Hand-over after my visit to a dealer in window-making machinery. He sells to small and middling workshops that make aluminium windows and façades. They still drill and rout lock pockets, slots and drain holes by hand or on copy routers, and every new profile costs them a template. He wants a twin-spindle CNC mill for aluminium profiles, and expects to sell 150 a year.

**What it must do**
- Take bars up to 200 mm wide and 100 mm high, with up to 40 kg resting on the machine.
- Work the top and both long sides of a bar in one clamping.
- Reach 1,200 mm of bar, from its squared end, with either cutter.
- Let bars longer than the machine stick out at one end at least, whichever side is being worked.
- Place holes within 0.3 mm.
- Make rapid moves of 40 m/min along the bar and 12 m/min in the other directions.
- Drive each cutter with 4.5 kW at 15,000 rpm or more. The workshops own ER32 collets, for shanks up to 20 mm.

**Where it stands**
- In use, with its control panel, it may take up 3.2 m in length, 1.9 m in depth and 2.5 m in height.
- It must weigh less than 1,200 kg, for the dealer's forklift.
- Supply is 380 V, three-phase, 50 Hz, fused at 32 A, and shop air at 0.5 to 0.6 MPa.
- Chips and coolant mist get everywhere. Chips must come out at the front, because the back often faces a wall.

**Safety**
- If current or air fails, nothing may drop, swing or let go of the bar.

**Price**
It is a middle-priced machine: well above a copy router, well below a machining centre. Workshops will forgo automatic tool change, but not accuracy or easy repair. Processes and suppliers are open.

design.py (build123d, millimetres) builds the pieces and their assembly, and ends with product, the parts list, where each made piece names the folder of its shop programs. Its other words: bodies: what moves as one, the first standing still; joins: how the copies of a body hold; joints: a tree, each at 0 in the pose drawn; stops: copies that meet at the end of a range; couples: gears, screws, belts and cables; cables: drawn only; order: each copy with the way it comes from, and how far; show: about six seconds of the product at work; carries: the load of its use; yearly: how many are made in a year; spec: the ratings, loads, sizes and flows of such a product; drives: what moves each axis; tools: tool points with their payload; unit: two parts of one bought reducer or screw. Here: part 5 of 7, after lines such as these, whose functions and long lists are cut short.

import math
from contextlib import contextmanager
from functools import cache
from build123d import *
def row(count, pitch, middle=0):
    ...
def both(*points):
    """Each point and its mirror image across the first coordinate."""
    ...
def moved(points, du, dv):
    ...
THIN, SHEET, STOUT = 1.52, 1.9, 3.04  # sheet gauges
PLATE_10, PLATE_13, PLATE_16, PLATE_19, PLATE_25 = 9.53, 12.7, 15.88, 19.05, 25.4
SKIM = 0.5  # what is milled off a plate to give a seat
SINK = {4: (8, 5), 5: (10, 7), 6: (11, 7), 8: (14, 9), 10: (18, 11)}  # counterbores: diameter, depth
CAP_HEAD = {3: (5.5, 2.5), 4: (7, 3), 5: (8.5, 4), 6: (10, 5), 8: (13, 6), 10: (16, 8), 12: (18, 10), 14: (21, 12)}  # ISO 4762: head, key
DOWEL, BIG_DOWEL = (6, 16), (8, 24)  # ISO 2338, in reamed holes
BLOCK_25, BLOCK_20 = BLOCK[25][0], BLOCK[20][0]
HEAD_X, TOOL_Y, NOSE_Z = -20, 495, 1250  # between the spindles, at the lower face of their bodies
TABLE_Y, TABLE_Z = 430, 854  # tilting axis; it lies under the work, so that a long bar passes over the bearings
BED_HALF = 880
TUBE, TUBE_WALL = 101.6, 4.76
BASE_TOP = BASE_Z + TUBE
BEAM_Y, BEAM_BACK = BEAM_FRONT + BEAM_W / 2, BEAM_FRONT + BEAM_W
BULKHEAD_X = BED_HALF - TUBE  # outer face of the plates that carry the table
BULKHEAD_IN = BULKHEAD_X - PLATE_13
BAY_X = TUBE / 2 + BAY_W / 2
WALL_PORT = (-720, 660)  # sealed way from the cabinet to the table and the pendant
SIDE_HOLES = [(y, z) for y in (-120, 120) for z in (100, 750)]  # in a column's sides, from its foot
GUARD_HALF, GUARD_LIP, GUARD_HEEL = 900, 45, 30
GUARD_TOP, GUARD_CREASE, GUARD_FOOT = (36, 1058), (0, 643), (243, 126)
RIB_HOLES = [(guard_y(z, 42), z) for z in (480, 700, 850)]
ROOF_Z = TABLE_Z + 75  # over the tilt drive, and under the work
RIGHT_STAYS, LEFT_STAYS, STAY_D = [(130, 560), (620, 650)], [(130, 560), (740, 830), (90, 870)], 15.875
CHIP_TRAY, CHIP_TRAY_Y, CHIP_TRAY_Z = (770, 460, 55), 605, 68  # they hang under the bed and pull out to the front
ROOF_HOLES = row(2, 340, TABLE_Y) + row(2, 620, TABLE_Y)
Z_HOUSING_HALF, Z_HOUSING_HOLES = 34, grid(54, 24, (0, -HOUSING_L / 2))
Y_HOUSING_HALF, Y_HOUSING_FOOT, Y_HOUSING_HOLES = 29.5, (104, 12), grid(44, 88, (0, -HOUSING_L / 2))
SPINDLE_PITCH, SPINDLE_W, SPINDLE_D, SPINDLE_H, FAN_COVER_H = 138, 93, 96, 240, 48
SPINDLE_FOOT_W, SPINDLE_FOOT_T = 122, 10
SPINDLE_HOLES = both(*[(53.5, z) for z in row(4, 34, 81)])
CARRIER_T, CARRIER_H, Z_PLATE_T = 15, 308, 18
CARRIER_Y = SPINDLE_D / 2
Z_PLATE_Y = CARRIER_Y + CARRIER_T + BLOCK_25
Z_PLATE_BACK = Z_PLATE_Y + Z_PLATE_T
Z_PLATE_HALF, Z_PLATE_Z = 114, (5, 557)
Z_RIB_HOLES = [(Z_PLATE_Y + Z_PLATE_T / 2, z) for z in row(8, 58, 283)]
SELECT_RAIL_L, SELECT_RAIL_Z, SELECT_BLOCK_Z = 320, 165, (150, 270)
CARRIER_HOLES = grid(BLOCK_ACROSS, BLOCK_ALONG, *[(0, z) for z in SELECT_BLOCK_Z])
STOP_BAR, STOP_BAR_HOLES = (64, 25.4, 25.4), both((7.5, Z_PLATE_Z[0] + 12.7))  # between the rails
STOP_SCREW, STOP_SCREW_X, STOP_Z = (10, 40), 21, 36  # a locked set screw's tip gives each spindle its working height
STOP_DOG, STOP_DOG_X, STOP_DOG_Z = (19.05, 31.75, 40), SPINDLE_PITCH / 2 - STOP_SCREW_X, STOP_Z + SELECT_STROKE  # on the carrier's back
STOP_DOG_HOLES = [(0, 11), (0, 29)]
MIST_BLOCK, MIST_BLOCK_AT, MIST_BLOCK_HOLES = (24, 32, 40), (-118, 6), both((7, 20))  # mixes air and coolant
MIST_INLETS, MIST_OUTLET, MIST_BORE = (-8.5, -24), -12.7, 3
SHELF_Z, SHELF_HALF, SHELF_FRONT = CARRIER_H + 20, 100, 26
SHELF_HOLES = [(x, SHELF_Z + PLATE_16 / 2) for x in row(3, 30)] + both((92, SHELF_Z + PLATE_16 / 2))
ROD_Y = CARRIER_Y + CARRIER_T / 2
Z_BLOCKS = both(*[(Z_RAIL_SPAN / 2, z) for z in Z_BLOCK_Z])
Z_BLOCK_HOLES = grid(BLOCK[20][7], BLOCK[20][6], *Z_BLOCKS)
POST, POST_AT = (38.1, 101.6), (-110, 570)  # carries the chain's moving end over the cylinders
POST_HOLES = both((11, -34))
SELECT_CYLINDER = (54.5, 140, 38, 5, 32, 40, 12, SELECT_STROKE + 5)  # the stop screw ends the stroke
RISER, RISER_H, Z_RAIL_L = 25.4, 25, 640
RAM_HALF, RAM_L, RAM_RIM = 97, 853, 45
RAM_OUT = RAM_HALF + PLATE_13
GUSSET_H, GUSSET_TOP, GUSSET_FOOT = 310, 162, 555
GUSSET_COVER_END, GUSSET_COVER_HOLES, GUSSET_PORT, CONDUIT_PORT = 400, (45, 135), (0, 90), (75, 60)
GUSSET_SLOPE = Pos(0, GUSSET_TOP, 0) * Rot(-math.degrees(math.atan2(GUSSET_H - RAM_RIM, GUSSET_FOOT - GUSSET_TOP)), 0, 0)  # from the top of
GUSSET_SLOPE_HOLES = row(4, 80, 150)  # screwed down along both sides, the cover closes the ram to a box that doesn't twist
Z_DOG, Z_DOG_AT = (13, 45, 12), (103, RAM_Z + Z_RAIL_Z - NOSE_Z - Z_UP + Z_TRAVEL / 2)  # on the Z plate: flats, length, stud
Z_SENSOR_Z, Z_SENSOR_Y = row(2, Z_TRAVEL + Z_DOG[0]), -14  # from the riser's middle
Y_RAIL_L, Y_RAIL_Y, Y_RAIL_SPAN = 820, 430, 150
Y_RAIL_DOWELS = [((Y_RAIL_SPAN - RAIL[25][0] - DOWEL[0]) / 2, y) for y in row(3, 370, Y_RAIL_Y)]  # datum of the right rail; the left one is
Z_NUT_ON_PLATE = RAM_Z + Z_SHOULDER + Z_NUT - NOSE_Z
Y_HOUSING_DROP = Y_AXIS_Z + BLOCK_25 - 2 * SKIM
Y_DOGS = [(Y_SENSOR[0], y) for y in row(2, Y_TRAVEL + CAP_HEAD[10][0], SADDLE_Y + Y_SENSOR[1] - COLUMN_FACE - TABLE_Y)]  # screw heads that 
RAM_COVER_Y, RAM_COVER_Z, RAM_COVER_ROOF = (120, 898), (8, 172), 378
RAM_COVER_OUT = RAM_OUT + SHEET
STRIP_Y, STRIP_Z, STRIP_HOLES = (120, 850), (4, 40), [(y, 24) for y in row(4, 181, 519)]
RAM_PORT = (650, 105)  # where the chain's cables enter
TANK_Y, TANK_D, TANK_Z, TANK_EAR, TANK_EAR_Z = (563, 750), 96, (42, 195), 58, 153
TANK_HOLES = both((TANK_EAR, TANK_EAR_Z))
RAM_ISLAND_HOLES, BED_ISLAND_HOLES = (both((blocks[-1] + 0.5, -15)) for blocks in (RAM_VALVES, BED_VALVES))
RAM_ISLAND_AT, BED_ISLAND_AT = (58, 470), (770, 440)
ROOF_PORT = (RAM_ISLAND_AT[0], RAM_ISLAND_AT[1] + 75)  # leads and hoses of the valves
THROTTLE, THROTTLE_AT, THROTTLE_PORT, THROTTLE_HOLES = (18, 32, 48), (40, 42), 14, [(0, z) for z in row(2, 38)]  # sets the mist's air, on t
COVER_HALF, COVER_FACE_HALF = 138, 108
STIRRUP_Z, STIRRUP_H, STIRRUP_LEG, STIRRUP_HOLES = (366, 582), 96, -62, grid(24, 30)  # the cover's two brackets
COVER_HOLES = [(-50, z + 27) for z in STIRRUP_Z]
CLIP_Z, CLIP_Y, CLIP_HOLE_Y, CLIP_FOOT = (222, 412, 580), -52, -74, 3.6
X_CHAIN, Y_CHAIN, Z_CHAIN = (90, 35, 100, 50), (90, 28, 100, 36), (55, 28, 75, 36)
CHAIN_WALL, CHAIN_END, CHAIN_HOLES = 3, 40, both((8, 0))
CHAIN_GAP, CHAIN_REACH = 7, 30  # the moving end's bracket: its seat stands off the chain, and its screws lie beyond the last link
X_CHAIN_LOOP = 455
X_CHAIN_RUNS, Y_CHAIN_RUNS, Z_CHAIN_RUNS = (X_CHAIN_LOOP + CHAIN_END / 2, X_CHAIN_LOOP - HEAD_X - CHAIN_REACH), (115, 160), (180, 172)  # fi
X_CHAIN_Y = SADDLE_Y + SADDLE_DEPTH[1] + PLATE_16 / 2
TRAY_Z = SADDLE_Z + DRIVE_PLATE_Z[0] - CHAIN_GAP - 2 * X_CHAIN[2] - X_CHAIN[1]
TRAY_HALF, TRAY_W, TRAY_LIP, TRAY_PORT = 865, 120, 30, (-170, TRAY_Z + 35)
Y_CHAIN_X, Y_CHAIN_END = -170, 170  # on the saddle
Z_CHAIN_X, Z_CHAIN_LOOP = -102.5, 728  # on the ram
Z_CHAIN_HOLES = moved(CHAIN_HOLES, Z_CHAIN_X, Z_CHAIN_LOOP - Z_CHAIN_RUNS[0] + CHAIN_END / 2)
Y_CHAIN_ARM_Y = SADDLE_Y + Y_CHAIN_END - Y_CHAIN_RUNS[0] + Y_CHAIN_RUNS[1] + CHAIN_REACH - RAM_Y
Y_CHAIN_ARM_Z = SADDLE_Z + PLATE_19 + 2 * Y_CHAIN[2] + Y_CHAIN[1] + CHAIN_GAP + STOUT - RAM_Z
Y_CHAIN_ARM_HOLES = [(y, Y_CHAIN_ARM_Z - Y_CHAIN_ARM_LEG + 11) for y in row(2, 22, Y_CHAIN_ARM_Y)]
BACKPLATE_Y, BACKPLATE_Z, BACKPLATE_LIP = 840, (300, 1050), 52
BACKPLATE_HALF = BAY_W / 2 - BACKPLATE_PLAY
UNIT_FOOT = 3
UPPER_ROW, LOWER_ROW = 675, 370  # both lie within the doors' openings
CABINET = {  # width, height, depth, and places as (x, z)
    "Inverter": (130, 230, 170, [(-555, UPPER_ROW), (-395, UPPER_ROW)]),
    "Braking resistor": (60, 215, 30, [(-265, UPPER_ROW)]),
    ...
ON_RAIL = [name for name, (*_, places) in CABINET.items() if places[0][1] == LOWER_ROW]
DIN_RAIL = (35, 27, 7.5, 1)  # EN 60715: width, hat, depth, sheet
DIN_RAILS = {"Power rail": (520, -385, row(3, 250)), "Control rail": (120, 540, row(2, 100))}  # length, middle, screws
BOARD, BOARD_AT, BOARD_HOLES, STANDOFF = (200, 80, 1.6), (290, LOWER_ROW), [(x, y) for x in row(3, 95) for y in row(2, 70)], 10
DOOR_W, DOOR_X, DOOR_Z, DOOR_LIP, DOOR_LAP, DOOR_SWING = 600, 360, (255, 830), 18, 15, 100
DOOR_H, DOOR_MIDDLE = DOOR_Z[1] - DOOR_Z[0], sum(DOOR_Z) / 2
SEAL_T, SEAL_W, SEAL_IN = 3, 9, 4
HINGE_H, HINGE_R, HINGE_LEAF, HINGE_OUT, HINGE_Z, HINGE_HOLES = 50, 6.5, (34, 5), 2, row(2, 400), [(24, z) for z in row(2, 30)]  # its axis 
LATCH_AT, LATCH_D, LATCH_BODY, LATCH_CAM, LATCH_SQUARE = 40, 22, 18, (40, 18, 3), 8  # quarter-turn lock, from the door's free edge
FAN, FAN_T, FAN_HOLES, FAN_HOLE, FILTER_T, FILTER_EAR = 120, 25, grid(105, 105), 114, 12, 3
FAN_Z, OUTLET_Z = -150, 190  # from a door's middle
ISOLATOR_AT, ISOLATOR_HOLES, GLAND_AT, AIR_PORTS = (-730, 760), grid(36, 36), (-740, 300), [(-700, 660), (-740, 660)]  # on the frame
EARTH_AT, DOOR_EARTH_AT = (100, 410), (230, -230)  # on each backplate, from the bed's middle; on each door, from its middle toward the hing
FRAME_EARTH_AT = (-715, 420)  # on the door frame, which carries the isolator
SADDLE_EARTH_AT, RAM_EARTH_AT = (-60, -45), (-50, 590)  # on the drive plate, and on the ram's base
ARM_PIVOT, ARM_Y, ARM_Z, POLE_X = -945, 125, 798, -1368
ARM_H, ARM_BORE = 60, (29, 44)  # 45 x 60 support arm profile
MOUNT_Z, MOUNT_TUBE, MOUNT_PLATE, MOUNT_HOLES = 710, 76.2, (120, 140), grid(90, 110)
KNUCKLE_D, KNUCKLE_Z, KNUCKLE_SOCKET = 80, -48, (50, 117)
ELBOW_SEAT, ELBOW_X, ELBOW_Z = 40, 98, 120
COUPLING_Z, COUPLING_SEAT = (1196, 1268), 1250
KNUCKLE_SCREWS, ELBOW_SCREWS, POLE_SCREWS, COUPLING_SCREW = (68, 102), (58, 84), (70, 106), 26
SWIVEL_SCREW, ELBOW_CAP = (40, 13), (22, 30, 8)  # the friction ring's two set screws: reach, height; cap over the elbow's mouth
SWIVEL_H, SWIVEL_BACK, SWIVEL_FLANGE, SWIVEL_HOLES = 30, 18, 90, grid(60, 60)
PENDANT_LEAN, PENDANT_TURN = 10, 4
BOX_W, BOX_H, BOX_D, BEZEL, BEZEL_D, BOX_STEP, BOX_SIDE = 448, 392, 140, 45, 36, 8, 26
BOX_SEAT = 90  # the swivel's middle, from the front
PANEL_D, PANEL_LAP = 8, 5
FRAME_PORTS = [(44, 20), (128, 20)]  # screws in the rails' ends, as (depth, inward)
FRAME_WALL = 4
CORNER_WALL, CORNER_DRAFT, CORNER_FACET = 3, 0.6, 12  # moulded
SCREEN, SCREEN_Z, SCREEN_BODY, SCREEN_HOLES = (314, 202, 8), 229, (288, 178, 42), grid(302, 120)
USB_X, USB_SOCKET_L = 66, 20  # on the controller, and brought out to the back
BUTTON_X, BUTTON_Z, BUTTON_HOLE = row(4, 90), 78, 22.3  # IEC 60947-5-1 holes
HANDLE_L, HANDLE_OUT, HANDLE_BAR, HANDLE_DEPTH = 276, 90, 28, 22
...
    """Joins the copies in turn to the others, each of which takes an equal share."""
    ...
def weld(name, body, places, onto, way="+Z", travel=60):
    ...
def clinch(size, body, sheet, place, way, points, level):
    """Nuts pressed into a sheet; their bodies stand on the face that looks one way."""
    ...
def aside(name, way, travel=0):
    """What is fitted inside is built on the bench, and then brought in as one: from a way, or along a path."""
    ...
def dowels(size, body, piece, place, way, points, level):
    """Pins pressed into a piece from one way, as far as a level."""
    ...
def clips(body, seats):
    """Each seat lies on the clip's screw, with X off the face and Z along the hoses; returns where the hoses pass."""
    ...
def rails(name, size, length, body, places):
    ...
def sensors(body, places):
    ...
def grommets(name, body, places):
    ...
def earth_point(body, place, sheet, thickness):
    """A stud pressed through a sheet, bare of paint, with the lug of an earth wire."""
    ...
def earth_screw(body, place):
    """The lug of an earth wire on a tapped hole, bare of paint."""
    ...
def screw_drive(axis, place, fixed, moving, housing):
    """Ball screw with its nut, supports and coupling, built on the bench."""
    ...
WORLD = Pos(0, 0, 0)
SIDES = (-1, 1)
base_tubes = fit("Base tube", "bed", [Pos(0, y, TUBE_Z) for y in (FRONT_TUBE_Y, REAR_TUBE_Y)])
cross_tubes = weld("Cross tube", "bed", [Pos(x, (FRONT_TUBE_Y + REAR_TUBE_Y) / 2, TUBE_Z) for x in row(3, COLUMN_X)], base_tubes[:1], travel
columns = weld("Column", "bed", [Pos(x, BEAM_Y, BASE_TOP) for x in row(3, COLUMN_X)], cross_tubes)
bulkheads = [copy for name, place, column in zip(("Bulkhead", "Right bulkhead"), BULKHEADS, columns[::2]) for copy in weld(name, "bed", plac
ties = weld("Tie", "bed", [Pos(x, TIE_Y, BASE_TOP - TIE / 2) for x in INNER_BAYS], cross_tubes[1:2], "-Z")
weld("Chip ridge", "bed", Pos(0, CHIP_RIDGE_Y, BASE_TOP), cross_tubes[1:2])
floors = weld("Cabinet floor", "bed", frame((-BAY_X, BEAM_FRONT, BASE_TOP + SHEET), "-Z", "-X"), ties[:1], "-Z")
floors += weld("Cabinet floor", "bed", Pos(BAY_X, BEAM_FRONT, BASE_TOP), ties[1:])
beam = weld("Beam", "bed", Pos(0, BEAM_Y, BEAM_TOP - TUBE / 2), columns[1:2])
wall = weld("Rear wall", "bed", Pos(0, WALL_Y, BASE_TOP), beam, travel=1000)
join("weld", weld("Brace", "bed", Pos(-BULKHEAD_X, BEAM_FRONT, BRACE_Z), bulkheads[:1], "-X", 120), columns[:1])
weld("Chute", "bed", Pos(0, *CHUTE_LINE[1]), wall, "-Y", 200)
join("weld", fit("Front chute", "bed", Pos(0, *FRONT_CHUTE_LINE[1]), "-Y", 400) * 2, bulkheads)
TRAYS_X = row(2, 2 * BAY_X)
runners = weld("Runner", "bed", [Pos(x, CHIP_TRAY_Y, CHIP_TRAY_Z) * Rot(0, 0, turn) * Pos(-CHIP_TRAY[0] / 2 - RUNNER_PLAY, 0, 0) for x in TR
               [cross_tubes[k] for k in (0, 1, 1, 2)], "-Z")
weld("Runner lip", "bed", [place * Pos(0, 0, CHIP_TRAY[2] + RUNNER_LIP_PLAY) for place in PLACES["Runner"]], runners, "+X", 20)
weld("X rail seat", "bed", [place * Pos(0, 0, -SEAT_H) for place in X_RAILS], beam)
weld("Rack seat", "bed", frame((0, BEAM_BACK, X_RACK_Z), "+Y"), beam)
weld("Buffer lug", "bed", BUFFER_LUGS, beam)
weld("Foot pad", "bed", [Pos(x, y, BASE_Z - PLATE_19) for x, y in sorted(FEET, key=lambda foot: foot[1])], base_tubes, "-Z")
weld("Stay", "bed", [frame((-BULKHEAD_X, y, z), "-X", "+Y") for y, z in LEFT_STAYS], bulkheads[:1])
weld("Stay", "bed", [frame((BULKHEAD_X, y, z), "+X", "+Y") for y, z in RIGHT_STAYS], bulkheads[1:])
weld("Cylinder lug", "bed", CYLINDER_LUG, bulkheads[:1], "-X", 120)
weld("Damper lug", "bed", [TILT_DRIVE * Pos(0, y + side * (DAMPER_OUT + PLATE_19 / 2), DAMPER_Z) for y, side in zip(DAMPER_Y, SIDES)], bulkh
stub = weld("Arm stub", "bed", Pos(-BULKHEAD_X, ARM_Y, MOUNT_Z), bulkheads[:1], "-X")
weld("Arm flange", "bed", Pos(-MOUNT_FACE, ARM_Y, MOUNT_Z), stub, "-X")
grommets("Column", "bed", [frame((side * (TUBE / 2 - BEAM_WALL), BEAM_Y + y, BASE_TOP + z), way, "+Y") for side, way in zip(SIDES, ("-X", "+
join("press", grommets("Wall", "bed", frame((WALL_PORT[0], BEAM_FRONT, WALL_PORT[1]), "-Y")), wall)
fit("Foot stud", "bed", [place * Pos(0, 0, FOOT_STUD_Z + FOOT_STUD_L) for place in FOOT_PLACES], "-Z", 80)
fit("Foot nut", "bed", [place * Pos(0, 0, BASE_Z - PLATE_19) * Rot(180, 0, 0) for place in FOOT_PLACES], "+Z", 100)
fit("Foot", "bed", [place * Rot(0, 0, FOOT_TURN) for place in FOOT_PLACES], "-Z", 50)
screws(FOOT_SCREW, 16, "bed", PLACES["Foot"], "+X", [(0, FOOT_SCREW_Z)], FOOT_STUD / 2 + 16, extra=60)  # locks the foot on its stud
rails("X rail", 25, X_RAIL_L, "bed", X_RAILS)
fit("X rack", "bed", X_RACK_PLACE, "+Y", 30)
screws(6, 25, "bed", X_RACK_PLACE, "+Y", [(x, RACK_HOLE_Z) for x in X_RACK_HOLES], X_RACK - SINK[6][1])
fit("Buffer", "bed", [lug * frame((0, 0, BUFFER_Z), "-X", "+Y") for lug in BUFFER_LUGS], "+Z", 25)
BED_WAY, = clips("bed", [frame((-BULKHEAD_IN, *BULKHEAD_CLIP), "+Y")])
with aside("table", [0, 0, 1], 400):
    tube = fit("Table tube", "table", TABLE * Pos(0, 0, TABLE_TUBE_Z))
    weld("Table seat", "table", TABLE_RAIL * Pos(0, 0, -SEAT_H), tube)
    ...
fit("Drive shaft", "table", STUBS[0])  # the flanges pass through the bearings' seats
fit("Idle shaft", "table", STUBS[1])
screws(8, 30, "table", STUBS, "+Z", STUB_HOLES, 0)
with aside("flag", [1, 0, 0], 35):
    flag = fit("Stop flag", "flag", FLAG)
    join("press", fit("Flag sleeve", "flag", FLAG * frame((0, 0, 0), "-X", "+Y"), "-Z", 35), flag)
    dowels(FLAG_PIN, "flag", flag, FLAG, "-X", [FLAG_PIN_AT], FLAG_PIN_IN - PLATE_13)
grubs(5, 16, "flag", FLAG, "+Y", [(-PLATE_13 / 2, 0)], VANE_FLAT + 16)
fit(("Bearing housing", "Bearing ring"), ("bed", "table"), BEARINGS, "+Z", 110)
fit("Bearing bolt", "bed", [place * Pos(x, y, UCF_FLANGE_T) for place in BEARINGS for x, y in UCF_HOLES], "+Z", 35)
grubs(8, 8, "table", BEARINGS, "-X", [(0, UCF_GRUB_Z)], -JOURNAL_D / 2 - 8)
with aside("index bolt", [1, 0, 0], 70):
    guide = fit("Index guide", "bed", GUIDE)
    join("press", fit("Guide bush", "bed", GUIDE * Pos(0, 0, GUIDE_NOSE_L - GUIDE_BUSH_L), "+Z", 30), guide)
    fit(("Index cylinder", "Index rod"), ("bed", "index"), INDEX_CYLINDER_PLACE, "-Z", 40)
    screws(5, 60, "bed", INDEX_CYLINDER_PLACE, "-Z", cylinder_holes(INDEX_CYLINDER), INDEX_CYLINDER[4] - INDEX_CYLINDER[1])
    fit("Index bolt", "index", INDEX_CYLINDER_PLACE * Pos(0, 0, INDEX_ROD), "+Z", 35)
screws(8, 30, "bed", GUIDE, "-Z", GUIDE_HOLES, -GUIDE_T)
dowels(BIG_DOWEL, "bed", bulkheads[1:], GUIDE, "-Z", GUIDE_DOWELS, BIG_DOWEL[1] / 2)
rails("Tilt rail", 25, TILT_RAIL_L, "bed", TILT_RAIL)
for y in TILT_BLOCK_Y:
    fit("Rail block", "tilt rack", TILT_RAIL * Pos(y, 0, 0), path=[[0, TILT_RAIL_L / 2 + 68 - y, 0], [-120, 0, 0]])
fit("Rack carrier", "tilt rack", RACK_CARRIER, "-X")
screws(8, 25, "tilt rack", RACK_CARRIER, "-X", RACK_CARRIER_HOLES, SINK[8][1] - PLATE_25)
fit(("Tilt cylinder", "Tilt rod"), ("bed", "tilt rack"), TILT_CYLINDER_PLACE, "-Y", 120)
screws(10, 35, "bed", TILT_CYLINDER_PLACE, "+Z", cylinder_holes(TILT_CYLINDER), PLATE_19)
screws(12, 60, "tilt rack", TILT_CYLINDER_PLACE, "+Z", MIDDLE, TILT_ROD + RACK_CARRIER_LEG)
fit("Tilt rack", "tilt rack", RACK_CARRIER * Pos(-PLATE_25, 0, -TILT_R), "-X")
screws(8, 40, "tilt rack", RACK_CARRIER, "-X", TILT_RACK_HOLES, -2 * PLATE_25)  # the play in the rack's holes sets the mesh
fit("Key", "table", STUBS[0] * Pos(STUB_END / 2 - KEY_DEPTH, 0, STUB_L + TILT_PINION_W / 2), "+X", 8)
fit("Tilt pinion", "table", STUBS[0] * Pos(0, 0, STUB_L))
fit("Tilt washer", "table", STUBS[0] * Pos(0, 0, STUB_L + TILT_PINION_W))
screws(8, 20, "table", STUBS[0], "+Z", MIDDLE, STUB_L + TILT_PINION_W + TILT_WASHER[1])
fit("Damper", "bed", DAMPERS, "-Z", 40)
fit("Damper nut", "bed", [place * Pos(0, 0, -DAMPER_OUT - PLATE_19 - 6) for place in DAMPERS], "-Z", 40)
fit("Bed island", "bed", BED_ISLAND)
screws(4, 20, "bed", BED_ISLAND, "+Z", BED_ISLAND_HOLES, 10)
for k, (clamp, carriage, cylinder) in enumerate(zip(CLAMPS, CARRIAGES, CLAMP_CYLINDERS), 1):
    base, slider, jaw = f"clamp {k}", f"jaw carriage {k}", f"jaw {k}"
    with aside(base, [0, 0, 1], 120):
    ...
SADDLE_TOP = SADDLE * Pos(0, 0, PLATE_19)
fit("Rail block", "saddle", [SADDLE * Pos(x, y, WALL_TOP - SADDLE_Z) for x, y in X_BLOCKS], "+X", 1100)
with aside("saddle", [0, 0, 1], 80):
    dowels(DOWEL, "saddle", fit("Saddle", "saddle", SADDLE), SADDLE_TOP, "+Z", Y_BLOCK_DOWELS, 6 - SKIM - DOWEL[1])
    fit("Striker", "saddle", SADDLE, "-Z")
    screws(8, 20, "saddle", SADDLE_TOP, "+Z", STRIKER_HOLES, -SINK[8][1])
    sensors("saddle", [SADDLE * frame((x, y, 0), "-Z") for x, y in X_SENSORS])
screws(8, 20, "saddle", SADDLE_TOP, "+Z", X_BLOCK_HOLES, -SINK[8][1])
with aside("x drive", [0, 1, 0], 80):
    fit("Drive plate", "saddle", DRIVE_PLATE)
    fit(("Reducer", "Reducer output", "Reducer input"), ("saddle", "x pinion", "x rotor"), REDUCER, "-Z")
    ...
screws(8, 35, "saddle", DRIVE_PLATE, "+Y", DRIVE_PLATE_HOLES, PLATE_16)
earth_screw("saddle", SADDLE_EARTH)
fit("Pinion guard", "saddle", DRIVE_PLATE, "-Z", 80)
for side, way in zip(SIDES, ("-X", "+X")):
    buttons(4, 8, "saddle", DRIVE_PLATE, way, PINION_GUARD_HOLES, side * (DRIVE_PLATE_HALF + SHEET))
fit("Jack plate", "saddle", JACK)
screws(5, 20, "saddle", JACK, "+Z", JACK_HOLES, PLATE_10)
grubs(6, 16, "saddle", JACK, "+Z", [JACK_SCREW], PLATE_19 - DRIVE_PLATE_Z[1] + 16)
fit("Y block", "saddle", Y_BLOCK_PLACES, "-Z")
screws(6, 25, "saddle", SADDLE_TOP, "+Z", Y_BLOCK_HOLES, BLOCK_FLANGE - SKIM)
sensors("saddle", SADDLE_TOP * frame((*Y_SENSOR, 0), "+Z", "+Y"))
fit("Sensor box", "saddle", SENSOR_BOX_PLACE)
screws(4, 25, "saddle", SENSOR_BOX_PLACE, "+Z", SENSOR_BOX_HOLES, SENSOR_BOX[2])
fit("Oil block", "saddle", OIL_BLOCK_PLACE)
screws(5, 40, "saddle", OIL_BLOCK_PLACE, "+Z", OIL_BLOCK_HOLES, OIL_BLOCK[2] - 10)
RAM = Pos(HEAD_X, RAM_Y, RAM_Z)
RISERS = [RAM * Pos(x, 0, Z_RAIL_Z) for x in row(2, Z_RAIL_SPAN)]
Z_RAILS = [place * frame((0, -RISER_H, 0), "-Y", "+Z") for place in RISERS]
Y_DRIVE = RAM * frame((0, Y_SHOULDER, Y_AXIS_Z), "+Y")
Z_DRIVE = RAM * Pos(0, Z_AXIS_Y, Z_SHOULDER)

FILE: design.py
with aside("ram", [0, -1, 0], 720):
    ram_base = fit("Ram base", "ram", RAM)
    upright = weld("Upright", "ram", RAM, ram_base, "-Y")
    ram_sides = weld("Ram side", "ram", [RAM * Pos(x, 0, 0) for x in (-RAM_OUT, RAM_HALF)], ram_base, travel=320)
    join("weld", ram_sides, upright)
    weld("Riser", "ram", RISERS, upright, "-Y")
    dowels(DOWEL, "ram", ram_base, RAM, "-Z", Y_RAIL_DOWELS, SKIM + DOWEL[1] - 4)
    rails("Y rail", 25, Y_RAIL_L, "ram", [RAM * frame((x, Y_RAIL_Y, SKIM), "-Z", "+Y") for x in row(2, Y_RAIL_SPAN)])
    screws(10, 16, "ram", RAM, "-Z", Y_DOGS, 0)
y_nut = screw_drive("y", Y_DRIVE, "ram", "saddle", "Y nut housing")
screws(6, 25, "saddle", y_nut, "-Y", Y_HOUSING_HOLES, Y_HOUSING_DROP - Y_HOUSING_FOOT[1], extra=120)
RAM_EARTH = RAM * Pos(*RAM_EARTH_AT, PLATE_19)
earth_screw("ram", RAM_EARTH)
THROTTLE_PLACE = RAM * Pos(RAM_OUT, *THROTTLE_AT)
fit("Mist throttle", "ram", THROTTLE_PLACE, "+X")
screws(4, 25, "ram", THROTTLE_PLACE, "+X", THROTTLE_HOLES, THROTTLE[0])
rails("Z rail", 20, Z_RAIL_L, "ram", Z_RAILS)
sensors("ram", [RISERS[1] * frame((RISER / 2, Z_SENSOR_Y, z), "+X", "+Z") for z in Z_SENSOR_Z])
screw_drive("z", Z_DRIVE, "ram", "slide", "Z nut housing")

# ---------------------------------------------------------------- Z slide and spindles
SLIDE = Pos(HEAD_X, TOOL_Y, NOSE_Z)
Z_PLATE = SLIDE * Pos(0, Z_PLATE_Y, 0)
SPINDLES = [SLIDE * Pos(x, 0, 0) for x in row(2, SPINDLE_PITCH)]
SELECT_RAILS = [place * frame((0, Z_PLATE_Y, SELECT_RAIL_Z), "-Y", "+Z") for place in SPINDLES]
SELECT_CYLINDERS = [place * frame((0, ROD_Y, SHELF_Z + PLATE_16), "-Z", "-Y") for place in SPINDLES]
MIST_BLOCK_PLACE = Z_PLATE * Pos(MIST_BLOCK_AT[0], 0, MIST_BLOCK_AT[1])
MIST_FITTINGS = [MIST_BLOCK_PLACE * Pos(0, y, MIST_BLOCK[2]) for y in MIST_INLETS]
fit("Z block", "slide", [SLIDE * frame((x, Z_PLATE_BACK + BLOCK_20, z), "-Y", "+Z") for x, z in Z_BLOCKS], "-X", 510)
with aside("slide", [0, -1, 0], 80):
    fit("Z plate", "slide", Z_PLATE)
    for side, way in zip(SIDES, ("-X", "+X")):
        fit("Z rib", "slide", SLIDE * Pos(side * (Z_PLATE_HALF + PLATE_13 / 2) - PLATE_13 / 2, 0, 0), way, 30)
        buttons(6, 25, "slide", SLIDE, way, Z_RIB_HOLES, side * (Z_PLATE_HALF + PLATE_13))
    fit("Cylinder shelf", "slide", SLIDE * Pos(0, 0, SHELF_Z), "-Y")
    screws(6, 30, "slide", Z_PLATE, "+Y", SHELF_HOLES, Z_PLATE_T)
    fit("Z dog", "slide", Z_PLATE * frame((Z_DOG_AT[0], Z_PLATE_T, Z_DOG_AT[1]), "+Y", "+Z"), "+Z", 15)
    rails("Select rail", 25, SELECT_RAIL_L, "slide", SELECT_RAILS)
    for k, rail in enumerate(SELECT_RAILS, 1):
        fit("Rail block", f"carrier {k}", [rail * Pos(z - SELECT_RAIL_Z, 0, 0) for z in SELECT_BLOCK_Z], "-X", 300)
    fit("Stop bar", "slide", Z_PLATE * Pos(0, 0, Z_PLATE_Z[0]), "-Y")
    screws(8, 40, "slide", Z_PLATE, "-Y", STOP_BAR_HOLES, -STOP_BAR[1])
    STOP_SCREWS = both((STOP_SCREW_X, -STOP_BAR[1] / 2))
    grubs(*STOP_SCREW, "slide", Z_PLATE, "-Z", STOP_SCREWS, STOP_Z - STOP_SCREW[1])
    fit("Stop nut", "slide", [Z_PLATE * frame((x, y, Z_PLATE_Z[0]), "-Z") for x, y in STOP_SCREWS], "+Z", 15)
    fit("Mist block", "slide", MIST_BLOCK_PLACE, "-Y")
    screws(4, 35, "slide", MIST_BLOCK_PLACE, "-Y", MIST_BLOCK_HOLES, SINK[4][1] - MIST_BLOCK[1])
    fit("Mist fitting", "slide", MIST_FITTINGS, "+Z", 10)
screws(5, 16, "slide", Z_PLATE, "-Y", Z_BLOCK_HOLES, SINK[5][1])
screws(6, 25, "slide", Z_PLATE, "-Y", moved(Z_HOUSING_HOLES, 0, Z_NUT_ON_PLATE), SINK[6][1])
fit("Nozzle", "slide", MIST_BLOCK_PLACE * Pos(0, MIST_OUTLET, 0), "-Z", 20)
for k, (spindle, cylinder) in enumerate(zip(SPINDLES, SELECT_CYLINDERS), 1):
    carrier, shaft = f"carrier {k}", f"spindle {k}"
    dog = spindle * Pos(-SIDES[k - 1] * STOP_DOG_X, CARRIER_Y + CARRIER_T, STOP_DOG_Z)
    with aside(carrier, [0, -1, 0], 80):
        fit("Spindle carrier", carrier, spindle * Pos(0, CARRIER_Y, 0), "-Y")
        fit("Stop dog", carrier, dog, "+Y")
        screws(6, 20, carrier, dog, "-Y", STOP_DOG_HOLES, SINK[6][1] - CARRIER_T)
    screws(8, 16, carrier, spindle, "-Y", CARRIER_HOLES, CARRIER_Y + SINK[8][1])
    fit(("Select cylinder", "Select rod"), ("slide", carrier), cylinder, "-Z", 55)
    screws(5, 120, "slide", cylinder, "-Z", cylinder_holes(SELECT_CYLINDER), SELECT_CYLINDER[4] - SELECT_CYLINDER[1])
    fit(("Spindle", "Fan cover", "Terminal box", "Rating plate", "Spindle shaft", "Collet nut"), (carrier,) * 4 + (shaft,) * 2, spindle, "-Y", 120)
    screws(8, 25, carrier, spindle, "-Y", SPINDLE_HOLES, CARRIER_Y - SPINDLE_FOOT_T, extra=120)
fit("Chain post", "slide", Z_PLATE * Pos(POST_AT[0], 0, POST_AT[1]), "-Y")
screws(6, 30, "slide", Z_PLATE, "+Y", moved(POST_HOLES, *POST_AT), Z_PLATE_T)

# ---------------------------------------------------------------- covers of the head, and cable chains
STIRRUPS = [RAM * Pos(0, 0, z) for z in STIRRUP_Z]
for k, place in enumerate(STIRRUPS, 1):
    with aside(f"stirrup {k}", [0, 1, 0], 100):
        stirrup = fit("Stirrup", "ram", place)
        for side, way in zip(SIDES, ("+X", "-X")):
            clinch(5, "ram", stirrup, RAM, way, COVER_HOLES[k - 1:k], side * (COVER_HALF - THIN - STOUT))
        if place is STIRRUPS[-1]:
            clinch(5, "ram", stirrup, RAM, "+Y", Z_CHAIN_HOLES, PLATE_19 + STOUT)
screws(6, 16, "ram", STIRRUPS, "+Y", STIRRUP_HOLES, PLATE_19 + STOUT)
Z_CHAIN_PLACE = RAM * frame((Z_CHAIN_X, PLATE_19 - Z_CHAIN[1] / 2 - Z_CHAIN[2], Z_CHAIN_LOOP), "-Y", "-Z")

Y_CHAIN_PLACE = SADDLE_TOP * frame((Y_CHAIN_X, Y_CHAIN_END - Y_CHAIN_RUNS[0], Y_CHAIN[2] + Y_CHAIN[1] / 2), "+Z", "+Y")
X_CHAIN_PLACE = frame((X_CHAIN_LOOP, X_CHAIN_Y, TRAY_Z + X_CHAIN[2] + X_CHAIN[1] / 2), "+Z", "-X")


def chain(name, place, size, runs, points, inward, fixed, moving, screw_length, **way_in):
    """A cable chain is unrolled into its place; its fixed end is screwed down, and a bracket on the moving link takes the other."""
    outer, inner = size[2] + size[1] / 2, size[2] - size[1] / 2
    bracket = place * Pos(runs[1] + CHAIN_REACH, 0, inner - CHAIN_GAP if inward else outer + CHAIN_GAP) * Rot(0 if inward else 180, 0, 0)
    fit(name + " bracket", moving, bracket, "+Z", 20)
    buttons(5, screw_length, moving, bracket, "+Z", points, CHAIN_WALL)
    fit(name, fixed, place, in_place="threaded")  # it is laid in link by link and clipped to the bracket
    buttons(5, 10, fixed, place, "+Z", moved(points, runs[0] - CHAIN_END / 2, 0), CHAIN_WALL - outer, extra=35, **way_in)


chain("Z chain", Z_CHAIN_PLACE, Z_CHAIN, Z_CHAIN_RUNS, CROSS_CHAIN_HOLES, True, "ram", "slide", 12, path=[[0, -110, 0], [-100, 0, 0]])
with aside("head cover", [0, -1, 0], 300):
    head_cover = fit("Head cover", "ram", RAM)
    weld("Hood", "ram", RAM, head_cover)
    clinch(3, "ram", head_cover, RAM, "-X", [(CLIP_HOLE_Y, z) for z in CLIP_Z], COVER_HALF - THIN)
    clips("ram", [RAM * Pos(COVER_HALF, CLIP_HOLE_Y, z) for z in CLIP_Z])
for side, way in zip(SIDES, ("-X", "+X")):
    buttons(5, 8, "ram", RAM, way, COVER_HOLES, side * COVER_HALF)
CHAIN_ARM = RAM * Pos(-RAM_COVER_OUT, Y_CHAIN_ARM_Y, Y_CHAIN_ARM_Z)
RAM_ISLAND = RAM * Pos(*RAM_ISLAND_AT, RAM_COVER_Z[1])
TANKS = [RAM * Pos(RAM_COVER_OUT, y, 0) for y in TANK_Y]
GUSSET_COVER = RAM * Pos(0, 0, GUSSET_H)
fit("Gusset cover", "ram", GUSSET_COVER, "+Y", 40)
for place, points in ((GUSSET_COVER, GUSSET_COVER_HOLES), (GUSSET_COVER * GUSSET_SLOPE, GUSSET_SLOPE_HOLES)):
    buttons(5, 12, "ram", place, "+Z", both(*[(RAM_HALF + PLATE_13 / 2, y) for y in points]), STOUT)
with aside("ram cover", [0, 1, 0], 800):
    ram_cover = fit("Ram cover", "ram", RAM)
    clinch(4, "ram", ram_cover, RAM, "-X", [point for y in TANK_Y for point in moved(TANK_HOLES, y, 0)], RAM_OUT)
    clinch(4, "ram", ram_cover, RAM, "+X", Y_CHAIN_ARM_HOLES, -RAM_OUT)
    clinch(4, "ram", ram_cover, RAM, "-Z", moved(RAM_ISLAND_HOLES, *RAM_ISLAND_AT), RAM_COVER_Z[1] - SHEET)
for side, way in zip(SIDES, ("-X", "+X")):
    fit("Cover strip", "ram", RAM * Pos(side * (RAM_COVER_OUT + STOUT / 2) - STOUT / 2, 0, 0), way, 20)
    screws(6, 16, "ram", RAM, way, STRIP_HOLES, side * (RAM_COVER_OUT + STOUT))
grommets("Gusset", "ram", RAM * Pos(*GUSSET_PORT, GUSSET_H))
grommets("Side", "ram", RAM * frame((-RAM_OUT, *RAM_PORT), "-X", "+Y"))
grommets("Roof", "ram", RAM * Pos(*ROOF_PORT, RAM_COVER_Z[1] - SHEET))
fit("Valve island", "ram", RAM_ISLAND)
screws(4, 16, "ram", RAM_ISLAND, "+Z", RAM_ISLAND_HOLES, 10)
fit(("Tank", "Tank pump"), ("ram", "ram"), TANKS, "+X")
buttons(4, 8, "ram", TANKS, "+X", TANK_HOLES, UNIT_FOOT)
with aside("chain arm", [-1, 0, 0], 60):
    clinch(5, "ram", fit("Chain arm", "ram", CHAIN_ARM), CHAIN_ARM, "+Z", moved(CHAIN_HOLES, Y_CHAIN_X + RAM_COVER_OUT, 0), 0)
buttons(4, 8, "ram", RAM, "-X", Y_CHAIN_ARM_HOLES, -RAM_COVER_OUT - STOUT)
chain("Y chain", Y_CHAIN_PLACE, Y_CHAIN, Y_CHAIN_RUNS, CROSS_CHAIN_HOLES, False, "saddle", "ram", 10)

# ---------------------------------------------------------------- cabinet
CABINET_FACE = BACKPLATE_Y + STOUT
BOARD_PLACE = frame((BOARD_AT[0], CABINET_FACE + STANDOFF, BOARD_AT[1]), "+Y", "-X")
BACKPLATES = [Pos(x, BACKPLATE_Y, BASE_TOP) for x in row(2, 2 * BAY_X)]
PLATE_EARTHS = [frame((x, CABINET_FACE, z), "+Y", "-X") for x, z in both(EARTH_AT)]
for name, bay, place, earth in zip(("Power plate", "Control plate"), SIDES, BACKPLATES, PLATE_EARTHS):
    with aside(name.lower(), [0, 1, 0], 340):
        plate = fit(name, "bed", place)
        clinch(4, "bed", plate, WORLD, "-Y", bay_holes(bay), BACKPLATE_Y)
        earth_point("bed", earth, plate, STOUT)
    for side, way in zip(SIDES, ("+X", "-X")):
        buttons(6, 10, "bed", place, way, [(y + BEAM_Y - BACKPLATE_Y, z) for y, z in SIDE_HOLES if y < 0], side * (BACKPLATE_HALF - STOUT))
for name, (*_, places) in CABINET.items():
    if name not in ON_RAIL:
        fit(name, "bed", [Pos(x, CABINET_FACE, z) for x, z in places], "+Y", 340)
        screws(4, 8, "bed", PLACES[name], "+Y", unit_holes(name), UNIT_FOOT)
for name, (length, middle, points) in DIN_RAILS.items():
    place = Pos(middle, CABINET_FACE, LOWER_ROW)
    with aside(name.lower(), [0, 1, 0], 340):
        din_rail = fit(name, "bed", place)
        for x, unit in sorted((x, unit) for unit in ON_RAIL for x, _ in CABINET[unit][3] if abs(x - middle) < length / 2):
            join("snap", fit(unit, "bed", Pos(x, CABINET_FACE, LOWER_ROW), "+Y", 20), din_rail)  # by its own spring clip
    screws(4, 8, "bed", place, "+Y", [(x, 0) for x in points], DIN_RAIL[3])
grommets("Plate", "bed", frame((WALL_PORT[0], BACKPLATE_Y, WALL_PORT[1]), "+Y"))
BED_EARTH = frame((-TUBE / 2, BEAM_Y + SIDE_HOLES[2][0], BASE_TOP + SIDE_HOLES[2][1]), "-X", "-Y")
earth_screw("bed", BED_EARTH)
fit("Standoff", "bed", [BOARD_PLACE * Pos(x, y, -STANDOFF) for x, y in BOARD_HOLES], "+Z", 10)
fit("Output board", "bed", BOARD_PLACE)
buttons(3, 6, "bed", BOARD_PLACE, "+Z", BOARD_HOLES, BOARD[2])
TRAY = Pos(0, BEAM_BACK, TRAY_Z)
with aside("chain tray", [0, 0, -1], 60):
    clinch(5, "bed", fit("Chain tray", "bed", TRAY), TRAY, "-Z", moved(CHAIN_HOLES, 0, X_CHAIN_Y - BEAM_BACK), -STOUT)
buttons(6, 10, "bed", TRAY, "+Y", TRAY_HOLES, STOUT)
grommets("Tray", "bed", frame((TRAY_PORT[0], BEAM_BACK, TRAY_PORT[1]), "+Y"))
chain("X chain", X_CHAIN_PLACE, X_CHAIN, X_CHAIN_RUNS, X_CHAIN_HOLES, False, "bed", "saddle", 10)
DOOR_FRAME = Pos(0, BEAM_BACK, 0)
ISOLATOR, GLAND, *AIR_ENTRIES = (frame((x, BEAM_BACK, z), "+Y") for x, z in (ISOLATOR_AT, GLAND_AT, *AIR_PORTS))
FRAME_EARTH = frame(spot("Y", FRAME_EARTH_AT, BEAM_BACK), "-Y")
with aside("door frame", [[0, 0, -6], [0, 150, 0]]):
    door_frame = fit("Door frame", "bed", DOOR_FRAME)
    clinch(5, "bed", door_frame, DOOR_FRAME, "-Y", FRAME_LEAF_HOLES, 0)
    earth_point("bed", FRAME_EARTH, door_frame, SHEET)
    fit("Isolator", "bed", ISOLATOR, "-Z")
    buttons(4, 12, "bed", ISOLATOR, "+Z", ISOLATOR_HOLES, SHEET)
    fit("Isolator knob", "bed", ISOLATOR)
    screws(3, 10, "bed", ISOLATOR, "+Z", MIDDLE, 24)
    grommets("Door", "bed", AIR_ENTRIES)
    fit("Gland", "bed", GLAND * Pos(0, 0, SHEET))
    fit("Gland nut", "bed", GLAND * Pos(0, 0, -5), "-Z")
buttons(6, 10, "bed", DOOR_FRAME, "+Y", FRAME_HOLES, SHEET)
REGULATOR = DOOR_FRAME * Pos(REGULATOR_AT[0], SHEET, REGULATOR_AT[1])
fit(("Filter regulator", "Shut-off valve", "Dump valve", "Pressure switch"), ("bed",) * 4, REGULATOR, "+Y")
buttons(6, 12, "bed", REGULATOR, "+Y", REGULATOR_HOLES, UNIT_FOOT)

DOORS = [DOOR_FRAME * Pos(side * DOOR_X, SHEET + SEAL_T, DOOR_MIDDLE) for side in SIDES]
DOOR_EARTHS = [place * frame((side * DOOR_EARTH_AT[0], 0, DOOR_EARTH_AT[1]), "-Y") for place, side in zip(DOORS, SIDES)]
HINGES = [[place * Pos(side * HINGE_X, SHEET + HINGE_R, z) * Rot(0, 90 + 90 * side, 0) for z in HINGE_Z] for place, side in zip(DOORS, SIDES)]
LATCHES = [place * frame((side * (LATCH_AT - DOOR_W / 2), SHEET, 0), "+Y", way) for place, side, way in zip(DOORS, SIDES, ("+X", "-X"))]
for k, (name, side, place, earth, hinges, latch) in enumerate(zip(("Power door", "Control door"), SIDES, DOORS, DOOR_EARTHS, HINGES, LATCHES), 1):
    wing, cam = f"door {k}", f"latch {k}"
    fan, outlet = (place * frame((0, 0, z), "+Y") for z in (FAN_Z, OUTLET_Z))
    with aside(name.lower(), [[side * (DOOR_LAP + 3), 0, 0], [0, 150, 0]]):
        sheet = fit(name, wing, place)
        clinch(5, wing, sheet, place, "-Y", door_leaf_holes(side), 0)
        clinch(4, wing, sheet, outlet, "-Z", FAN_HOLES, 0)
        earth_point(wing, earth, sheet, SHEET)
        join("glue", fit("Door seal", wing, place, "-Y"), sheet)
        fit("Fan", wing, fan, "-Z")
        fit("Fan filter", wing, [opening * Pos(0, 0, SHEET) for opening in (fan, outlet)])
        buttons(4, 12, wing, fan, "+Z", FAN_HOLES, SHEET + FILTER_EAR)
        buttons(4, 8, wing, outlet, "+Z", FAN_HOLES, SHEET + FILTER_EAR)
        fit(("Door lock", "Lock plug"), (wing, cam), latch, "+Z", 30)
        fit("Socket nut", wing, latch * Pos(0, 0, -SHEET - 5), "-Z")
        fit("Lock cam", cam, latch, "-Z", 20)
        buttons(5, 8, cam, latch, "-Z", MIDDLE, LATCH_SEAT - LATCH_CAM[2])
    fit(("Frame leaf", "Door leaf"), ("bed", wing), hinges, "+Y")
    buttons(5, 10, "bed", hinges, "+Y", [(-u, z) for u, z in HINGE_HOLES], HINGE_LEAF[1] - HINGE_DROP)
    buttons(5, 10, wing, hinges, "+Y", HINGE_HOLES, HINGE_LEAF[1] - HINGE_R)

# ---------------------------------------------------------------- end panels and guard
CREASE = Pos(0, 0, GUARD_CREASE[1])
ROOF = Pos(-BULKHEAD_X, TABLE_Y, ROOF_Z)
fit("Tilt roof", "bed", ROOF)
buttons(5, 10, "bed", ROOF, "+Z", [(PLATE_13 / 2, y - TABLE_Y) for y in ROOF_HOLES], SHEET)
with aside("right panel", [1, 0, 0], 60):
    fit("Right panel", "bed", CREASE * Pos(BED_HALF, 0, 0))
    fitting = fit("Hose fitting", "bed", HOSE_FITTING)
    fit("Fitting nut", "bed", HOSE_FITTING * Pos(0, 0, -SHEET - 5), "-Z")
buttons(6, 10, "bed", WORLD, "+X", panel_holes(RIGHT_STAYS), BED_HALF + SHEET)
with aside("guard", [0, -1, 0], 320):
    guard = fit("Front guard", "bed", CREASE)
    guard_cheeks = weld("Guard cheek", "bed", [CREASE * Pos(x, 0, 0) for x in (-GUARD_HALF, GUARD_HALF - SHEET)], guard, "+Y", 300)
    weld("Guard rib", "bed", [CREASE * Pos(x, 0, 0) for x in (-BULKHEAD_IN, BULKHEAD_IN - STOUT)], guard, "+Y", 300)
for side, way in zip(SIDES, ("+X", "-X")):
    screws(8, 16, "bed", WORLD, way, RIB_HOLES, side * (BULKHEAD_IN - STOUT), path=[[-side * 30, 0, 0], [0, 60, 0], [0, 0, 900]])
CHIP_TRAYS = [Pos(x, CHIP_TRAY_Y, CHIP_TRAY_Z) for x in TRAYS_X]
for k, place in enumerate(CHIP_TRAYS, 1):
    with aside(f"chip tray {k}", [0, -1, 0], 850):
        weld("Tray pull", f"chip tray {k}", place * Pos(0, -CHIP_TRAY[1] / 2, 0), fit("Chip tray", f"chip tray {k}", place), "-Y")

# ---------------------------------------------------------------- pendant
WALL_JOINT = Pos(ARM_PIVOT, ARM_Y, ARM_Z + KNUCKLE_Z)
ELBOW = Pos(POLE_X, ARM_Y, ARM_Z)
POLE_HEAD = Pos(POLE_X, ARM_Y, COUPLING_Z[1])
SWIVEL = POLE_HEAD * Rot(0, 0, PENDANT_TURN)
BOX = SWIVEL * SWIVEL_FACE * Pos(0, -BOX_SEAT, -BOX_STEP)
BOX_MIDDLE = BOX * Pos(0, 0, BOX_H / 2)
BOTTOM, LEFT, TOP, RIGHT = (BOX_MIDDLE * Rot(0, turn, 0) * Pos(0, 0, -reach / 2) for turn, reach in ((0, BOX_H), (90, BOX_W), (180, BOX_H), (270, BOX_W)))
CORNERS = [side * Pos(-length / 2, 0, 0) for side, length in ((BOTTOM, BOX_W), (RIGHT, BOX_H), (LEFT, BOX_H), (TOP, BOX_W))]
PANEL = BOX * Pos(0, PANEL_D, 0)
BUTTONS = [PANEL * frame((x, 0, BUTTON_Z), "-Y") for x in BUTTON_X]
fit(("Wall joint", "Knuckle"), ("bed", "arm"), WALL_JOINT, "-X")
screws(8, 25, "bed", WALL_JOINT, "-X", moved(MOUNT_HOLES[::2], 0, WALL_DROP), WALL_REACH - WALL_PLATE, extra=120)
screws(8, 25, "bed", WALL_JOINT, "-X", moved(MOUNT_HOLES[1::2], 0, WALL_DROP), WALL_REACH - WALL_PLATE, path=[[-26, 0, 0], [0, 0, 120]])  # they come down behind the barrel
fit("Arm tube", "arm", frame((ARM_PIVOT - KNUCKLE_SOCKET[0], ARM_Y, ARM_Z), "-X", "+Y"), "+Z", 80)
grubs(6, 10, "arm", WALL_JOINT, "+Z", socket_screws([-x for x in KNUCKLE_SCREWS]), ARM_H / 2 + 10 - KNUCKLE_Z)
fit("Elbow", "arm", ELBOW, "-X", 80)
grubs(6, 10, "arm", ELBOW, "+Z", socket_screws(ELBOW_SCREWS), ARM_H / 2 + 10)
fit("Pole", "arm", ELBOW * frame((0, 0, ELBOW_SEAT), "+Z", "+Y"), "+Z", 100)
grubs(6, 10, "arm", ELBOW, "+X", [(y, z) for z, y in socket_screws(POLE_SCREWS)], ARM_H / 2 + 10)
fit(("Pole head", "Swivel"), ("arm", "pendant"), POLE_HEAD, "+Z", 80, turns=(0, PENDANT_TURN))
grubs(6, 10, "arm", POLE_HEAD, "+X", [(y, z) for z, y in socket_screws([COUPLING_LOW + COUPLING_SCREW])], ARM_H / 2 + 10)
grubs(6, 10, "pendant", SWIVEL, "+X", SWIVEL_SCREWS, SWIVEL_SCREW[0])
fit("Bottom rail", "pendant", BOTTOM)
screws(6, 30, "pendant", BOTTOM, "+Z", moved(SWIVEL_HOLES, 0, BOX_SEAT), BOX_SIDE)


def corner_screws(places, axis):
    for depth, inward in FRAME_PORTS:
        seat = BEZEL - CORNER_WALL - (BOX_D - depth + CAP_HEAD[5][0] / 2) * math.tan(math.radians(CORNER_DRAFT))
        screws(5, 16, "pendant", places, "-" + axis, [(depth, inward) if axis == "X" else (inward, depth)], seat, extra=45)


fit("Corner", "pendant", CORNERS[:2], "-Y")
with aside("left rail", toward(BOX, "+Z"), 60):
    fit("Left rail", "pendant", LEFT)
    fit("Handle", "pendant", BOX_MIDDLE * Pos(-BOX_W / 2, HANDLE_DEPTH, 0), "-X")
    screws(6, 16, "pendant", LEFT, "+Z", [(x, HANDLE_DEPTH) for x in HANDLE_HOLES], FRAME_WALL, extra=45)
with aside("right rail", toward(BOX, "+Z"), 60):
    GRIP = BOX_MIDDLE * Pos((BOX_W + GRIP_D) / 2, HANDLE_DEPTH, 0)
    fit("Right rail", "pendant", RIGHT)
    fit("Grip rail", "pendant", GRIP, "+X")
    screws(6, 16, "pendant", RIGHT, "+Z", [(x, HANDLE_DEPTH) for x in HANDLE_HOLES], FRAME_WALL, extra=45)
    fit("Finger pull", "pendant", BOX * Pos(BOX_W / 2 - LATCH_IN, 0, LATCH_Z), "-Y")
    screws(4, 12, "pendant", RIGHT, "+Y", PULL_HOLES, FRAME_WALL, extra=35)
corner_screws(CORNERS[:2], "X")
corner_screws(CORNERS[:2], "Z")
fit("Front panel", "pendant", PANEL * Pos(0, 0, BOX_H / 2), "+Z", BOX_H)
fit("Top rail", "pendant", TOP, "-Z")
for place in CORNERS[2:]:
    fit("Corner", "pendant", place, path=[list(Vector(toward(place, "-X")) * 30 + Vector(toward(place, "-Z")) * 30)])
corner_screws(CORNERS[2:], "X")
corner_screws(CORNERS[2:], "Z")
fit(("Controller", "Screen glass"), ("pendant", "pendant"), PANEL * Pos(0, 0, SCREEN_Z), "-Y")
screws(4, 8, "pendant", PANEL, "+Y", moved(SCREEN_HOLES, 0, SCREEN_Z), STOUT)
fit("Push button", "pendant", BUTTONS[:-1])
fit(("Stop button", "Stop button head"), ("pendant", "pendant"), BUTTONS[-1])
fit("Contact block", "pendant", [place * Pos(0, 0, -STOUT) for place in BUTTONS], "-Z", 30)
BACK = BOX_MIDDLE * Pos(0, BOX_D, 0)
USB = BOX * frame((USB_X, BOX_D + SHEET, SCREEN_Z), "+Y")
with aside("back panel", toward(BOX, "+Y"), 60):
    fit("Back panel", "pendant", BACK)
    fit("USB socket", "pendant", USB)
    fit("Socket nut", "pendant", USB * Pos(0, 0, -SHEET - 5), "-Z")
buttons(4, 8, "pendant", BACK, "+Y", BACK_HOLES, SHEET)

# the cover of the tilt drive comes last, and is taken off in the same way
fit("Left panel", "bed", CREASE * Pos(-BED_HALF - SHEET, 0, 0), path=[[0, 170, 0], [-60, 0, 0]])
buttons(6, 10, "bed", WORLD, "-X", panel_holes(LEFT_STAYS), -BED_HALF - SHEET)

# air gun
gun_nozzle, gun = fit(("Gun nozzle", "Air gun"), ("bed", "bed"), GUN_HANG, path=[list(GUN_SLANT * 25)])
join("linked", [gun_nozzle], guard_cheeks[1:])  # it only hangs by its bent nozzle, and lifts off
hose = fit("Coiled hose", "bed", Pos(GUN_END), in_place="wound")  # it is sold coiled, and only draped
join("press", hose * 2, [gun] + fitting)  # the collets of push-in fittings hold its ends


if __name__ == "__main__":
    assembly = Compound(children=[
        *[place * make_base_tube() for place in PLACES["Base tube"]],  # Base tube
        *[place * make_cross_tube() for place in PLACES["Cross tube"]],  # Cross tube
        *[place * make_column() for place in PLACES["Column"]],  # Column
        *[place * make_bulkhead() for place in PLACES["Bulkhead"]],  # Bulkhead
        *[place * make_right_bulkhead() for place in PLACES["Right bulkhead"]],  # Right bulkhead
        *[place * make_tie() for place in PLACES["Tie"]],  # Tie
        *[place * make_chip_ridge() for place in PLACES["Chip ridge"]],  # Chip ridge
        *[place * make_cabinet_floor() for place in PLACES["Cabinet floor"]],  # Cabinet floor

        *[place * make_beam() for place in PLACES["Beam"]],  # Beam
        *[place * make_rear_wall() for place in PLACES["Rear wall"]],  # Rear wall
        *[place * make_brace() for place in PLACES["Brace"]],  # Brace
        *[place * make_chute() for place in PLACES["Chute"]],  # Chute
        *[place * make_front_chute() for place in PLACES["Front chute"]],  # Front chute
        *[place * make_runner() for place in PLACES["Runner"]],  # Runner
        *[place * make_runner_lip() for place in PLACES["Runner lip"]],  # Runner lip
        *[place * make_x_rail_seat() for place in PLACES["X rail seat"]],  # X rail seat
        *[place * make_rack_seat() for place in PLACES["Rack seat"]],  # Rack seat
        *[place * make_buffer_lug() for place in PLACES["Buffer lug"]],  # Buffer lug
        *[place * make_foot_pad() for place in PLACES["Foot pad"]],  # Foot pad
        *[place * make_stay() for place in PLACES["Stay"]],  # Stay
        *[place * make_cylinder_lug() for place in PLACES["Cylinder lug"]],  # Cylinder lug
        *[place * make_damper_lug() for place in PLACES["Damper lug"]],  # Damper lug
        *[place * make_arm_stub() for place in PLACES["Arm stub"]],  # Arm stub
        *[place * make_arm_flange() for place in PLACES["Arm flange"]],  # Arm flange
        *[place * make_grommet("Column grommet") for place in PLACES["Column grommet"]],  # Column grommet
        *[place * make_grommet("Wall grommet") for place in PLACES["Wall grommet"]],  # Wall grommet
        *[place * make_foot_stud() for place in PLACES["Foot stud"]],  # Foot stud
        *[place * make_foot_nut() for place in PLACES["Foot nut"]],  # Foot nut
        *[place * make_foot() for place in PLACES["Foot"]],  # Foot
        *[place * make_x_rail() for place in PLACES["X rail"]],  # X rail
        *[place * make_x_rack() for place in PLACES["X rack"]],  # X rack
        *[place * make_buffer() for place in PLACES["Buffer"]],  # Buffer
        *[place * make_conduit_clip() for place in PLACES["Conduit clip"]],  # Conduit clip
        *[place * make_table_tube() for place in PLACES["Table tube"]],  # Table tube
        *[place * make_table_seat() for place in PLACES["Table seat"]],  # Table seat
        *[place * make_flag_lug() for place in PLACES["Flag lug"]],  # Flag lug
        *[place * make_table_cheek() for place in PLACES["Table cheek"]],  # Table cheek
        *[place * make_index_cheek() for place in PLACES["Index cheek"]],  # Index cheek
        *[place * make_hose_rod() for place in PLACES["Hose rod"]],  # Hose rod
        *[place * make_index_bush() for place in PLACES["Index bush"]],  # Index bush
        *[place * make_table_rail() for place in PLACES["Table rail"]],  # Table rail
        *[place * make_rail_block() for place in PLACES["Rail block"]],  # Rail block
        *[place * make_rail_stop() for place in PLACES["Rail stop"]],  # Rail stop
        *[place * make_flag_buffer() for place in PLACES["Flag buffer"]],  # Flag buffer
        *[place * make_flag_bush() for place in PLACES["Flag bush"]],  # Flag bush
        *[place * make_vane_actuator() for place in PLACES["Vane actuator"]],  # Vane actuator
        *[place * make_vane_shaft() for place in PLACES["Vane shaft"]],  # Vane shaft
        *[place * make_drive_shaft() for place in PLACES["Drive shaft"]],  # Drive shaft
        *[place * make_idle_shaft() for place in PLACES["Idle shaft"]],  # Idle shaft
        *[place * make_stop_flag() for place in PLACES["Stop flag"]],  # Stop flag
        *[place * make_flag_sleeve() for place in PLACES["Flag sleeve"]],  # Flag sleeve
        *[place * make_bearing_housing() for place in PLACES["Bearing housing"]],  # Bearing housing
        *[place * make_bearing_ring() for place in PLACES["Bearing ring"]],  # Bearing ring
        *[place * make_bearing_bolt() for place in PLACES["Bearing bolt"]],  # Bearing bolt
        *[place * make_index_guide() for place in PLACES["Index guide"]],  # Index guide
        *[place * make_guide_bush() for place in PLACES["Guide bush"]],  # Guide bush
        *[place * make_index_cylinder() for place in PLACES["Index cylinder"]],  # Index cylinder
        *[place * make_index_rod() for place in PLACES["Index rod"]],  # Index rod
        *[place * make_index_bolt() for place in PLACES["Index bolt"]],  # Index bolt
        *[place * make_tilt_rail() for place in PLACES["Tilt rail"]],  # Tilt rail
        *[place * make_rack_carrier() for place in PLACES["Rack carrier"]],  # Rack carrier
        *[place * make_tilt_cylinder() for place in PLACES["Tilt cylinder"]],  # Tilt cylinder
        *[place * make_tilt_rod() for place in PLACES["Tilt rod"]],  # Tilt rod
        *[place * make_tilt_rack() for place in PLACES["Tilt rack"]],  # Tilt rack
        *[place * make_key() for place in PLACES["Key"]],  # Key
        *[place * make_tilt_pinion() for place in PLACES["Tilt pinion"]],  # Tilt pinion
        *[place * make_tilt_washer() for place in PLACES["Tilt washer"]],  # Tilt washer
        *[place * make_damper() for place in PLACES["Damper"]],  # Damper
        *[place * make_damper_nut() for place in PLACES["Damper nut"]],  # Damper nut
        *[place * make_bed_island() for place in PLACES["Bed island"]],  # Bed island
        *[place * make_clamp_base() for place in PLACES["Clamp base"]],  # Clamp base
        *[place * make_work_rest() for place in PLACES["Work rest"]],  # Work rest
        *[place * make_lock_block() for place in PLACES["Lock block"]],  # Lock block
        *[place * make_jaw_carriage() for place in PLACES["Jaw carriage"]],  # Jaw carriage
        *[place * make_slot_bar() for place in PLACES["Slot bar"]],  # Slot bar
        *[place * make_clamp_cylinder() for place in PLACES["Clamp cylinder"]],  # Clamp cylinder
        *[place * make_clamp_rod() for place in PLACES["Clamp rod"]],  # Clamp rod
        *[place * make_jaw_pad() for place in PLACES["Jaw pad"]],  # Jaw pad
        *[place * make_jaw_facing() for place in PLACES["Jaw facing"]],  # Jaw facing
        *[place * make_fence() for place in PLACES["Fence"]],  # Fence
        *[place * make_fence_facing() for place in PLACES["Fence facing"]],  # Fence facing
        *[place * make_clamping_lever() for place in PLACES["Clamping lever"]],  # Clamping lever
        *[place * make_index_pin() for place in PLACES["Index pin"]],  # Index pin
        *[place * make_saddle() for place in PLACES["Saddle"]],  # Saddle
        *[place * make_striker() for place in PLACES["Striker"]],  # Striker
        *[place * make_limit_sensor() for place in PLACES["Limit sensor"]],  # Limit sensor
        *[place * make_drive_plate() for place in PLACES["Drive plate"]],  # Drive plate
        *[place * make_reducer() for place in PLACES["Reducer"]],  # Reducer
        *[place * make_reducer_output() for place in PLACES["Reducer output"]],  # Reducer output
        *[place * make_reducer_input() for place in PLACES["Reducer input"]],  # Reducer input
        *[place * make_x_pinion() for place in PLACES["X pinion"]],  # X pinion
        *[place * make_pinion_washer() for place in PLACES["Pinion washer"]],  # Pinion washer
        *[place * make_servo() for place in PLACES["Servo"]],  # Servo
        *[place * make_servo_shaft() for place in PLACES["Servo shaft"]],  # Servo shaft
        *[place * make_earth_washer() for place in PLACES["Earth washer"]],  # Earth washer
        *[place * make_earth_lug() for place in PLACES["Earth lug"]],  # Earth lug
        *[place * make_pinion_guard() for place in PLACES["Pinion guard"]],  # Pinion guard
        *[place * make_jack_plate() for place in PLACES["Jack plate"]],  # Jack plate
        *[place * make_y_block() for place in PLACES["Y block"]],  # Y block
        *[place * make_sensor_box() for place in PLACES["Sensor box"]],  # Sensor box
        *[place * make_oil_block() for place in PLACES["Oil block"]],  # Oil block
        *[place * make_ram_base() for place in PLACES["Ram base"]],  # Ram base
        *[place * make_upright() for place in PLACES["Upright"]],  # Upright
        *[place * make_ram_side() for place in PLACES["Ram side"]],  # Ram side
        *[place * make_riser() for place in PLACES["Riser"]],  # Riser
        *[place * make_y_rail() for place in PLACES["Y rail"]],  # Y rail
        *[place * make_ball_screw() for place in PLACES["Ball screw"]],  # Ball screw
        *[place * make_ball_nut() for place in PLACES["Ball nut"]],  # Ball nut
        *[place * make_y_nut_housing() for place in PLACES["Y nut housing"]],  # Y nut housing
        *[place * make_stop_ring() for place in PLACES["Stop ring"]],  # Stop ring
        *[place * make_fixed_support() for place in PLACES["Fixed support"]],  # Fixed support
        *[place * make_fixed_bearing() for place in PLACES["Fixed bearing"]],  # Fixed bearing
        *[place * make_lock_nut() for place in PLACES["Lock nut"]],  # Lock nut
        *[place * make_floating_support() for place in PLACES["Floating support"]],  # Floating support
        *[place * make_floating_bearing() for place in PLACES["Floating bearing"]],  # Floating bearing
        *[place * make_coupling() for place in PLACES["Coupling"]],  # Coupling
        *[place * make_motor_bracket() for place in PLACES["Motor bracket"]],  # Motor bracket
        *[place * make_coupling_guard() for place in PLACES["Coupling guard"]],  # Coupling guard
        *[place * make_mist_throttle() for place in PLACES["Mist throttle"]],  # Mist throttle
        *[place * make_z_rail() for place in PLACES["Z rail"]],  # Z rail
        *[place * make_z_nut_housing() for place in PLACES["Z nut housing"]],  # Z nut housing
        *[place * make_brake_servo() for place in PLACES["Brake servo"]],  # Brake servo
        *[place * make_brake_servo_shaft() for place in PLACES["Brake servo shaft"]],  # Brake servo shaft
        *[place * make_z_block() for place in PLACES["Z block"]],  # Z block
        *[place * make_z_plate() for place in PLACES["Z plate"]],  # Z plate
        *[place * make_z_rib() for place in PLACES["Z rib"]],  # Z rib
        *[place * make_cylinder_shelf() for place in PLACES["Cylinder shelf"]],  # Cylinder shelf
        *[place * make_z_dog() for place in PLACES["Z dog"]],  # Z dog
        *[place * make_select_rail() for place in PLACES["Select rail"]],  # Select rail
        *[place * make_stop_bar() for place in PLACES["Stop bar"]],  # Stop bar
        *[place * make_stop_nut() for place in PLACES["Stop nut"]],  # Stop nut
        *[place * make_mist_block() for place in PLACES["Mist block"]],  # Mist block
        *[place * make_mist_fitting() for place in PLACES["Mist fitting"]],  # Mist fitting
